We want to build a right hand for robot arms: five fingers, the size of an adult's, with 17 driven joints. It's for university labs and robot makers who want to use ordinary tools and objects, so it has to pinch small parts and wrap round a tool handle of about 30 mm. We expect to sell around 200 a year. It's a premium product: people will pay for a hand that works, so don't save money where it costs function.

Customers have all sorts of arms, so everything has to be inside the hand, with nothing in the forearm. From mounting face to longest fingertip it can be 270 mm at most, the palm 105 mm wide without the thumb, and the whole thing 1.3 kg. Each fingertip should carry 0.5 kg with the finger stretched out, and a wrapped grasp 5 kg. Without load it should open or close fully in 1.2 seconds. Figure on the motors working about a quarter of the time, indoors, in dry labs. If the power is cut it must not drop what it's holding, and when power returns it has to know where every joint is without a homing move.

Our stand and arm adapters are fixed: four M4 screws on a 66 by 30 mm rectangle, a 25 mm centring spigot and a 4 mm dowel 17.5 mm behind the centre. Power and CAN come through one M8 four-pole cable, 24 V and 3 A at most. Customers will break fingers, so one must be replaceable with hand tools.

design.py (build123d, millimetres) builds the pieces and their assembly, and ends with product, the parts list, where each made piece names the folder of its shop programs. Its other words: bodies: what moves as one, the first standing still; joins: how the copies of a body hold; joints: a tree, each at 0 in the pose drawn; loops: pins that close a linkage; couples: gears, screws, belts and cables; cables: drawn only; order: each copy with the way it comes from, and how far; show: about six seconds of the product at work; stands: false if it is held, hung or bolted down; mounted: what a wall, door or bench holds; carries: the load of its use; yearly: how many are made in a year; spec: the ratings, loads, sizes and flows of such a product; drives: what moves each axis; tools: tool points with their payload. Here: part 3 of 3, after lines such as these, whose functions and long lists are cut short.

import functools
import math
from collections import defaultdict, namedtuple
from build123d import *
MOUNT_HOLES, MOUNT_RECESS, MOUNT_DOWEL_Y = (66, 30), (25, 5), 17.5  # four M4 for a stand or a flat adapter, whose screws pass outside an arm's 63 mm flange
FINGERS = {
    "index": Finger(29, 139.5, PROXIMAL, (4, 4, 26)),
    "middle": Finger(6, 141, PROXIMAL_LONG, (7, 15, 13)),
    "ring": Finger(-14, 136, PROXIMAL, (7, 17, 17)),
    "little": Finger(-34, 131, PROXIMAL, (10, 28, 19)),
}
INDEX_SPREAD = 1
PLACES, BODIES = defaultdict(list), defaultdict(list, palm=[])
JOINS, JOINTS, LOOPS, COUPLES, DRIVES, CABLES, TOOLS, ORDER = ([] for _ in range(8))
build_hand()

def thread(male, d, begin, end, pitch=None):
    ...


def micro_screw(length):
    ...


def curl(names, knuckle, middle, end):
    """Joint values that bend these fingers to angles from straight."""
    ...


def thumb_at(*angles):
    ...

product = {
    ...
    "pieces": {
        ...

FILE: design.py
        "Rod end screw": {"bought": "truss head screw M3x8, hexagon socket", "material": "stainless steel 304", "finish": "stainless steel", "threads": [thread(True, 3, [0, 0, 0], [0, 0, -8])]},
        "Set screw": {"bought": "ISO4026 M3x3"},
        "Shell screw": micro_screw(10),
        "Cover screw": micro_screw(4),
        "Wrist screw": {"bought": "ISO4762 M1.6x8", "finish": "blackened steel"},
        "Board screw": {"bought": "ISO4762 M2x5"},
        "Plate screw": {"bought": "ISO4762 M3x8"},
        "Bracket screw": {"bought": "ISO10642 M2x6"},
        "Bridge screw": {"bought": "ISO10642 M2x8"},
        "Wrist socket": {"bought": "M8 panel connector, 4 pole, 30 V 4 A, IEC 61076-2-104", "material": "brass C360", "finish": "nickel", "grams": 5, "threads": [thread(True, 8, [0, 0, 0], [0, 0, -9], 0.5)]},
        "Socket nut": {"bought": "panel nut M8x0.5", "material": "brass C360", "finish": "nickel", "threads": [thread(False, 8, [0, 0, 0], [0, 0, 2], 0.5)]},
        "Thumb coupler": {"bought": "keyed and latched wire-to-wire connector, 2 x 6 poles, 1 mm pitch, 1 A a pole", "material": "PA6", "finish": "white plastic"},
    },
    "bodies": BODIES,
    "joins": JOINS,  # pressed pins also get retaining compound, rod eyes grease, and every screw thread lock
    "joints": JOINTS,  # the index spreads fully up to 55 degrees of bend, and inward only as far as the middle finger lets it
    "loops": LOOPS,
    "couples": COUPLES,
    "drives": DRIVES,  # speeds are without load, torques with the lever square to its rod; at the ends of a range about 70% is left (55% at the index knuckle)
    "tools": TOOLS,
    # Rails: 24 V 3 A from the host through the wrist socket, a fuse and a transistor that blocks swapped poles; the host's stop circuit cuts it, and the screws then hold the grip.
    #   12 V 5 A from the main board's step-down converter: all 17 motors at their ratings take 4.3 A.
    #   Each motor's current is measured and limited, and the controller grants peaks only while the sum stays under 5 A.
    #   That current flows only while a grasp closes; the screws hold it with the motors off.
    #   3.3 V 0.1 A for the main controller and its sensors, and a small regulator for each finger's.
    # Every axis has a potentiometer, so that its position is known again after a stop.
    # All 17 bridges are on the main board, so that the digits have room for their motors, and no plug lies inside a closed shell.
    # Five knuckle motors and the swing servo: limited to 0.58 and 0.77 A, each with its potentiometer on a five-pole plug at the board's lower edge.
    # Each finger's two servos: a lead and a plug each at the board's upper edge, behind a resettable 0.5 A fuse; 0.33 and 0.24 A at peak.
    # The thumb's three servos: limited to 0.77, 0.56 and 0.27 A; their leads run through the slot to the coupler, and an eleven-core cable from there to the board.
    # There are no brakes and no fan. All plugs are keyed, and bear 1 A a pole.
    # The leads have PTFE jackets and slide in their ways, so that the slack loops make up for what a joint takes: 8 mm at the index knuckle, 5 mm in the thumb, 2 mm elsewhere.
    "cables": CABLES,
    "order": ORDER,
    "show": [
        {"move": {**curl(FINGERS, 0, 0, 0), "index spread": 10, **thumb_at(-15, -10, -15, -20)}, "seconds": 1},
        {"move": {**curl(["index"], 51.5, 18, 10), "index spread": -INDEX_SPREAD, **thumb_at(48, 7, 16, -18)}, "seconds": 1.5},
        {"move": {**curl(["index"], 5, 5, 5), **thumb_at(10, 0, 0, 0)}, "seconds": 1},
        {"move": {**curl(FINGERS, 70, 75, 50), **thumb_at(50, 0, 25, 35)}, "seconds": 1.5},
        {"move": {drive["joint"]: 0 for drive in DRIVES}, "seconds": 1.2},
    ],
    "carries": [{"on": ["Palm cover-1"], "newtons": 50, "way": [0, 1, 0]}],  # 5 kg in a wrapped grasp
    "stands": False,
    "mounted": ["Wrist plate-1"],
    "spec": {"grams": 1000, "volts": 24, "watts": 72, "mates": [["Wrist plate-1", f"PCD {math.hypot(*MOUNT_HOLES):.1f}"]]},
}
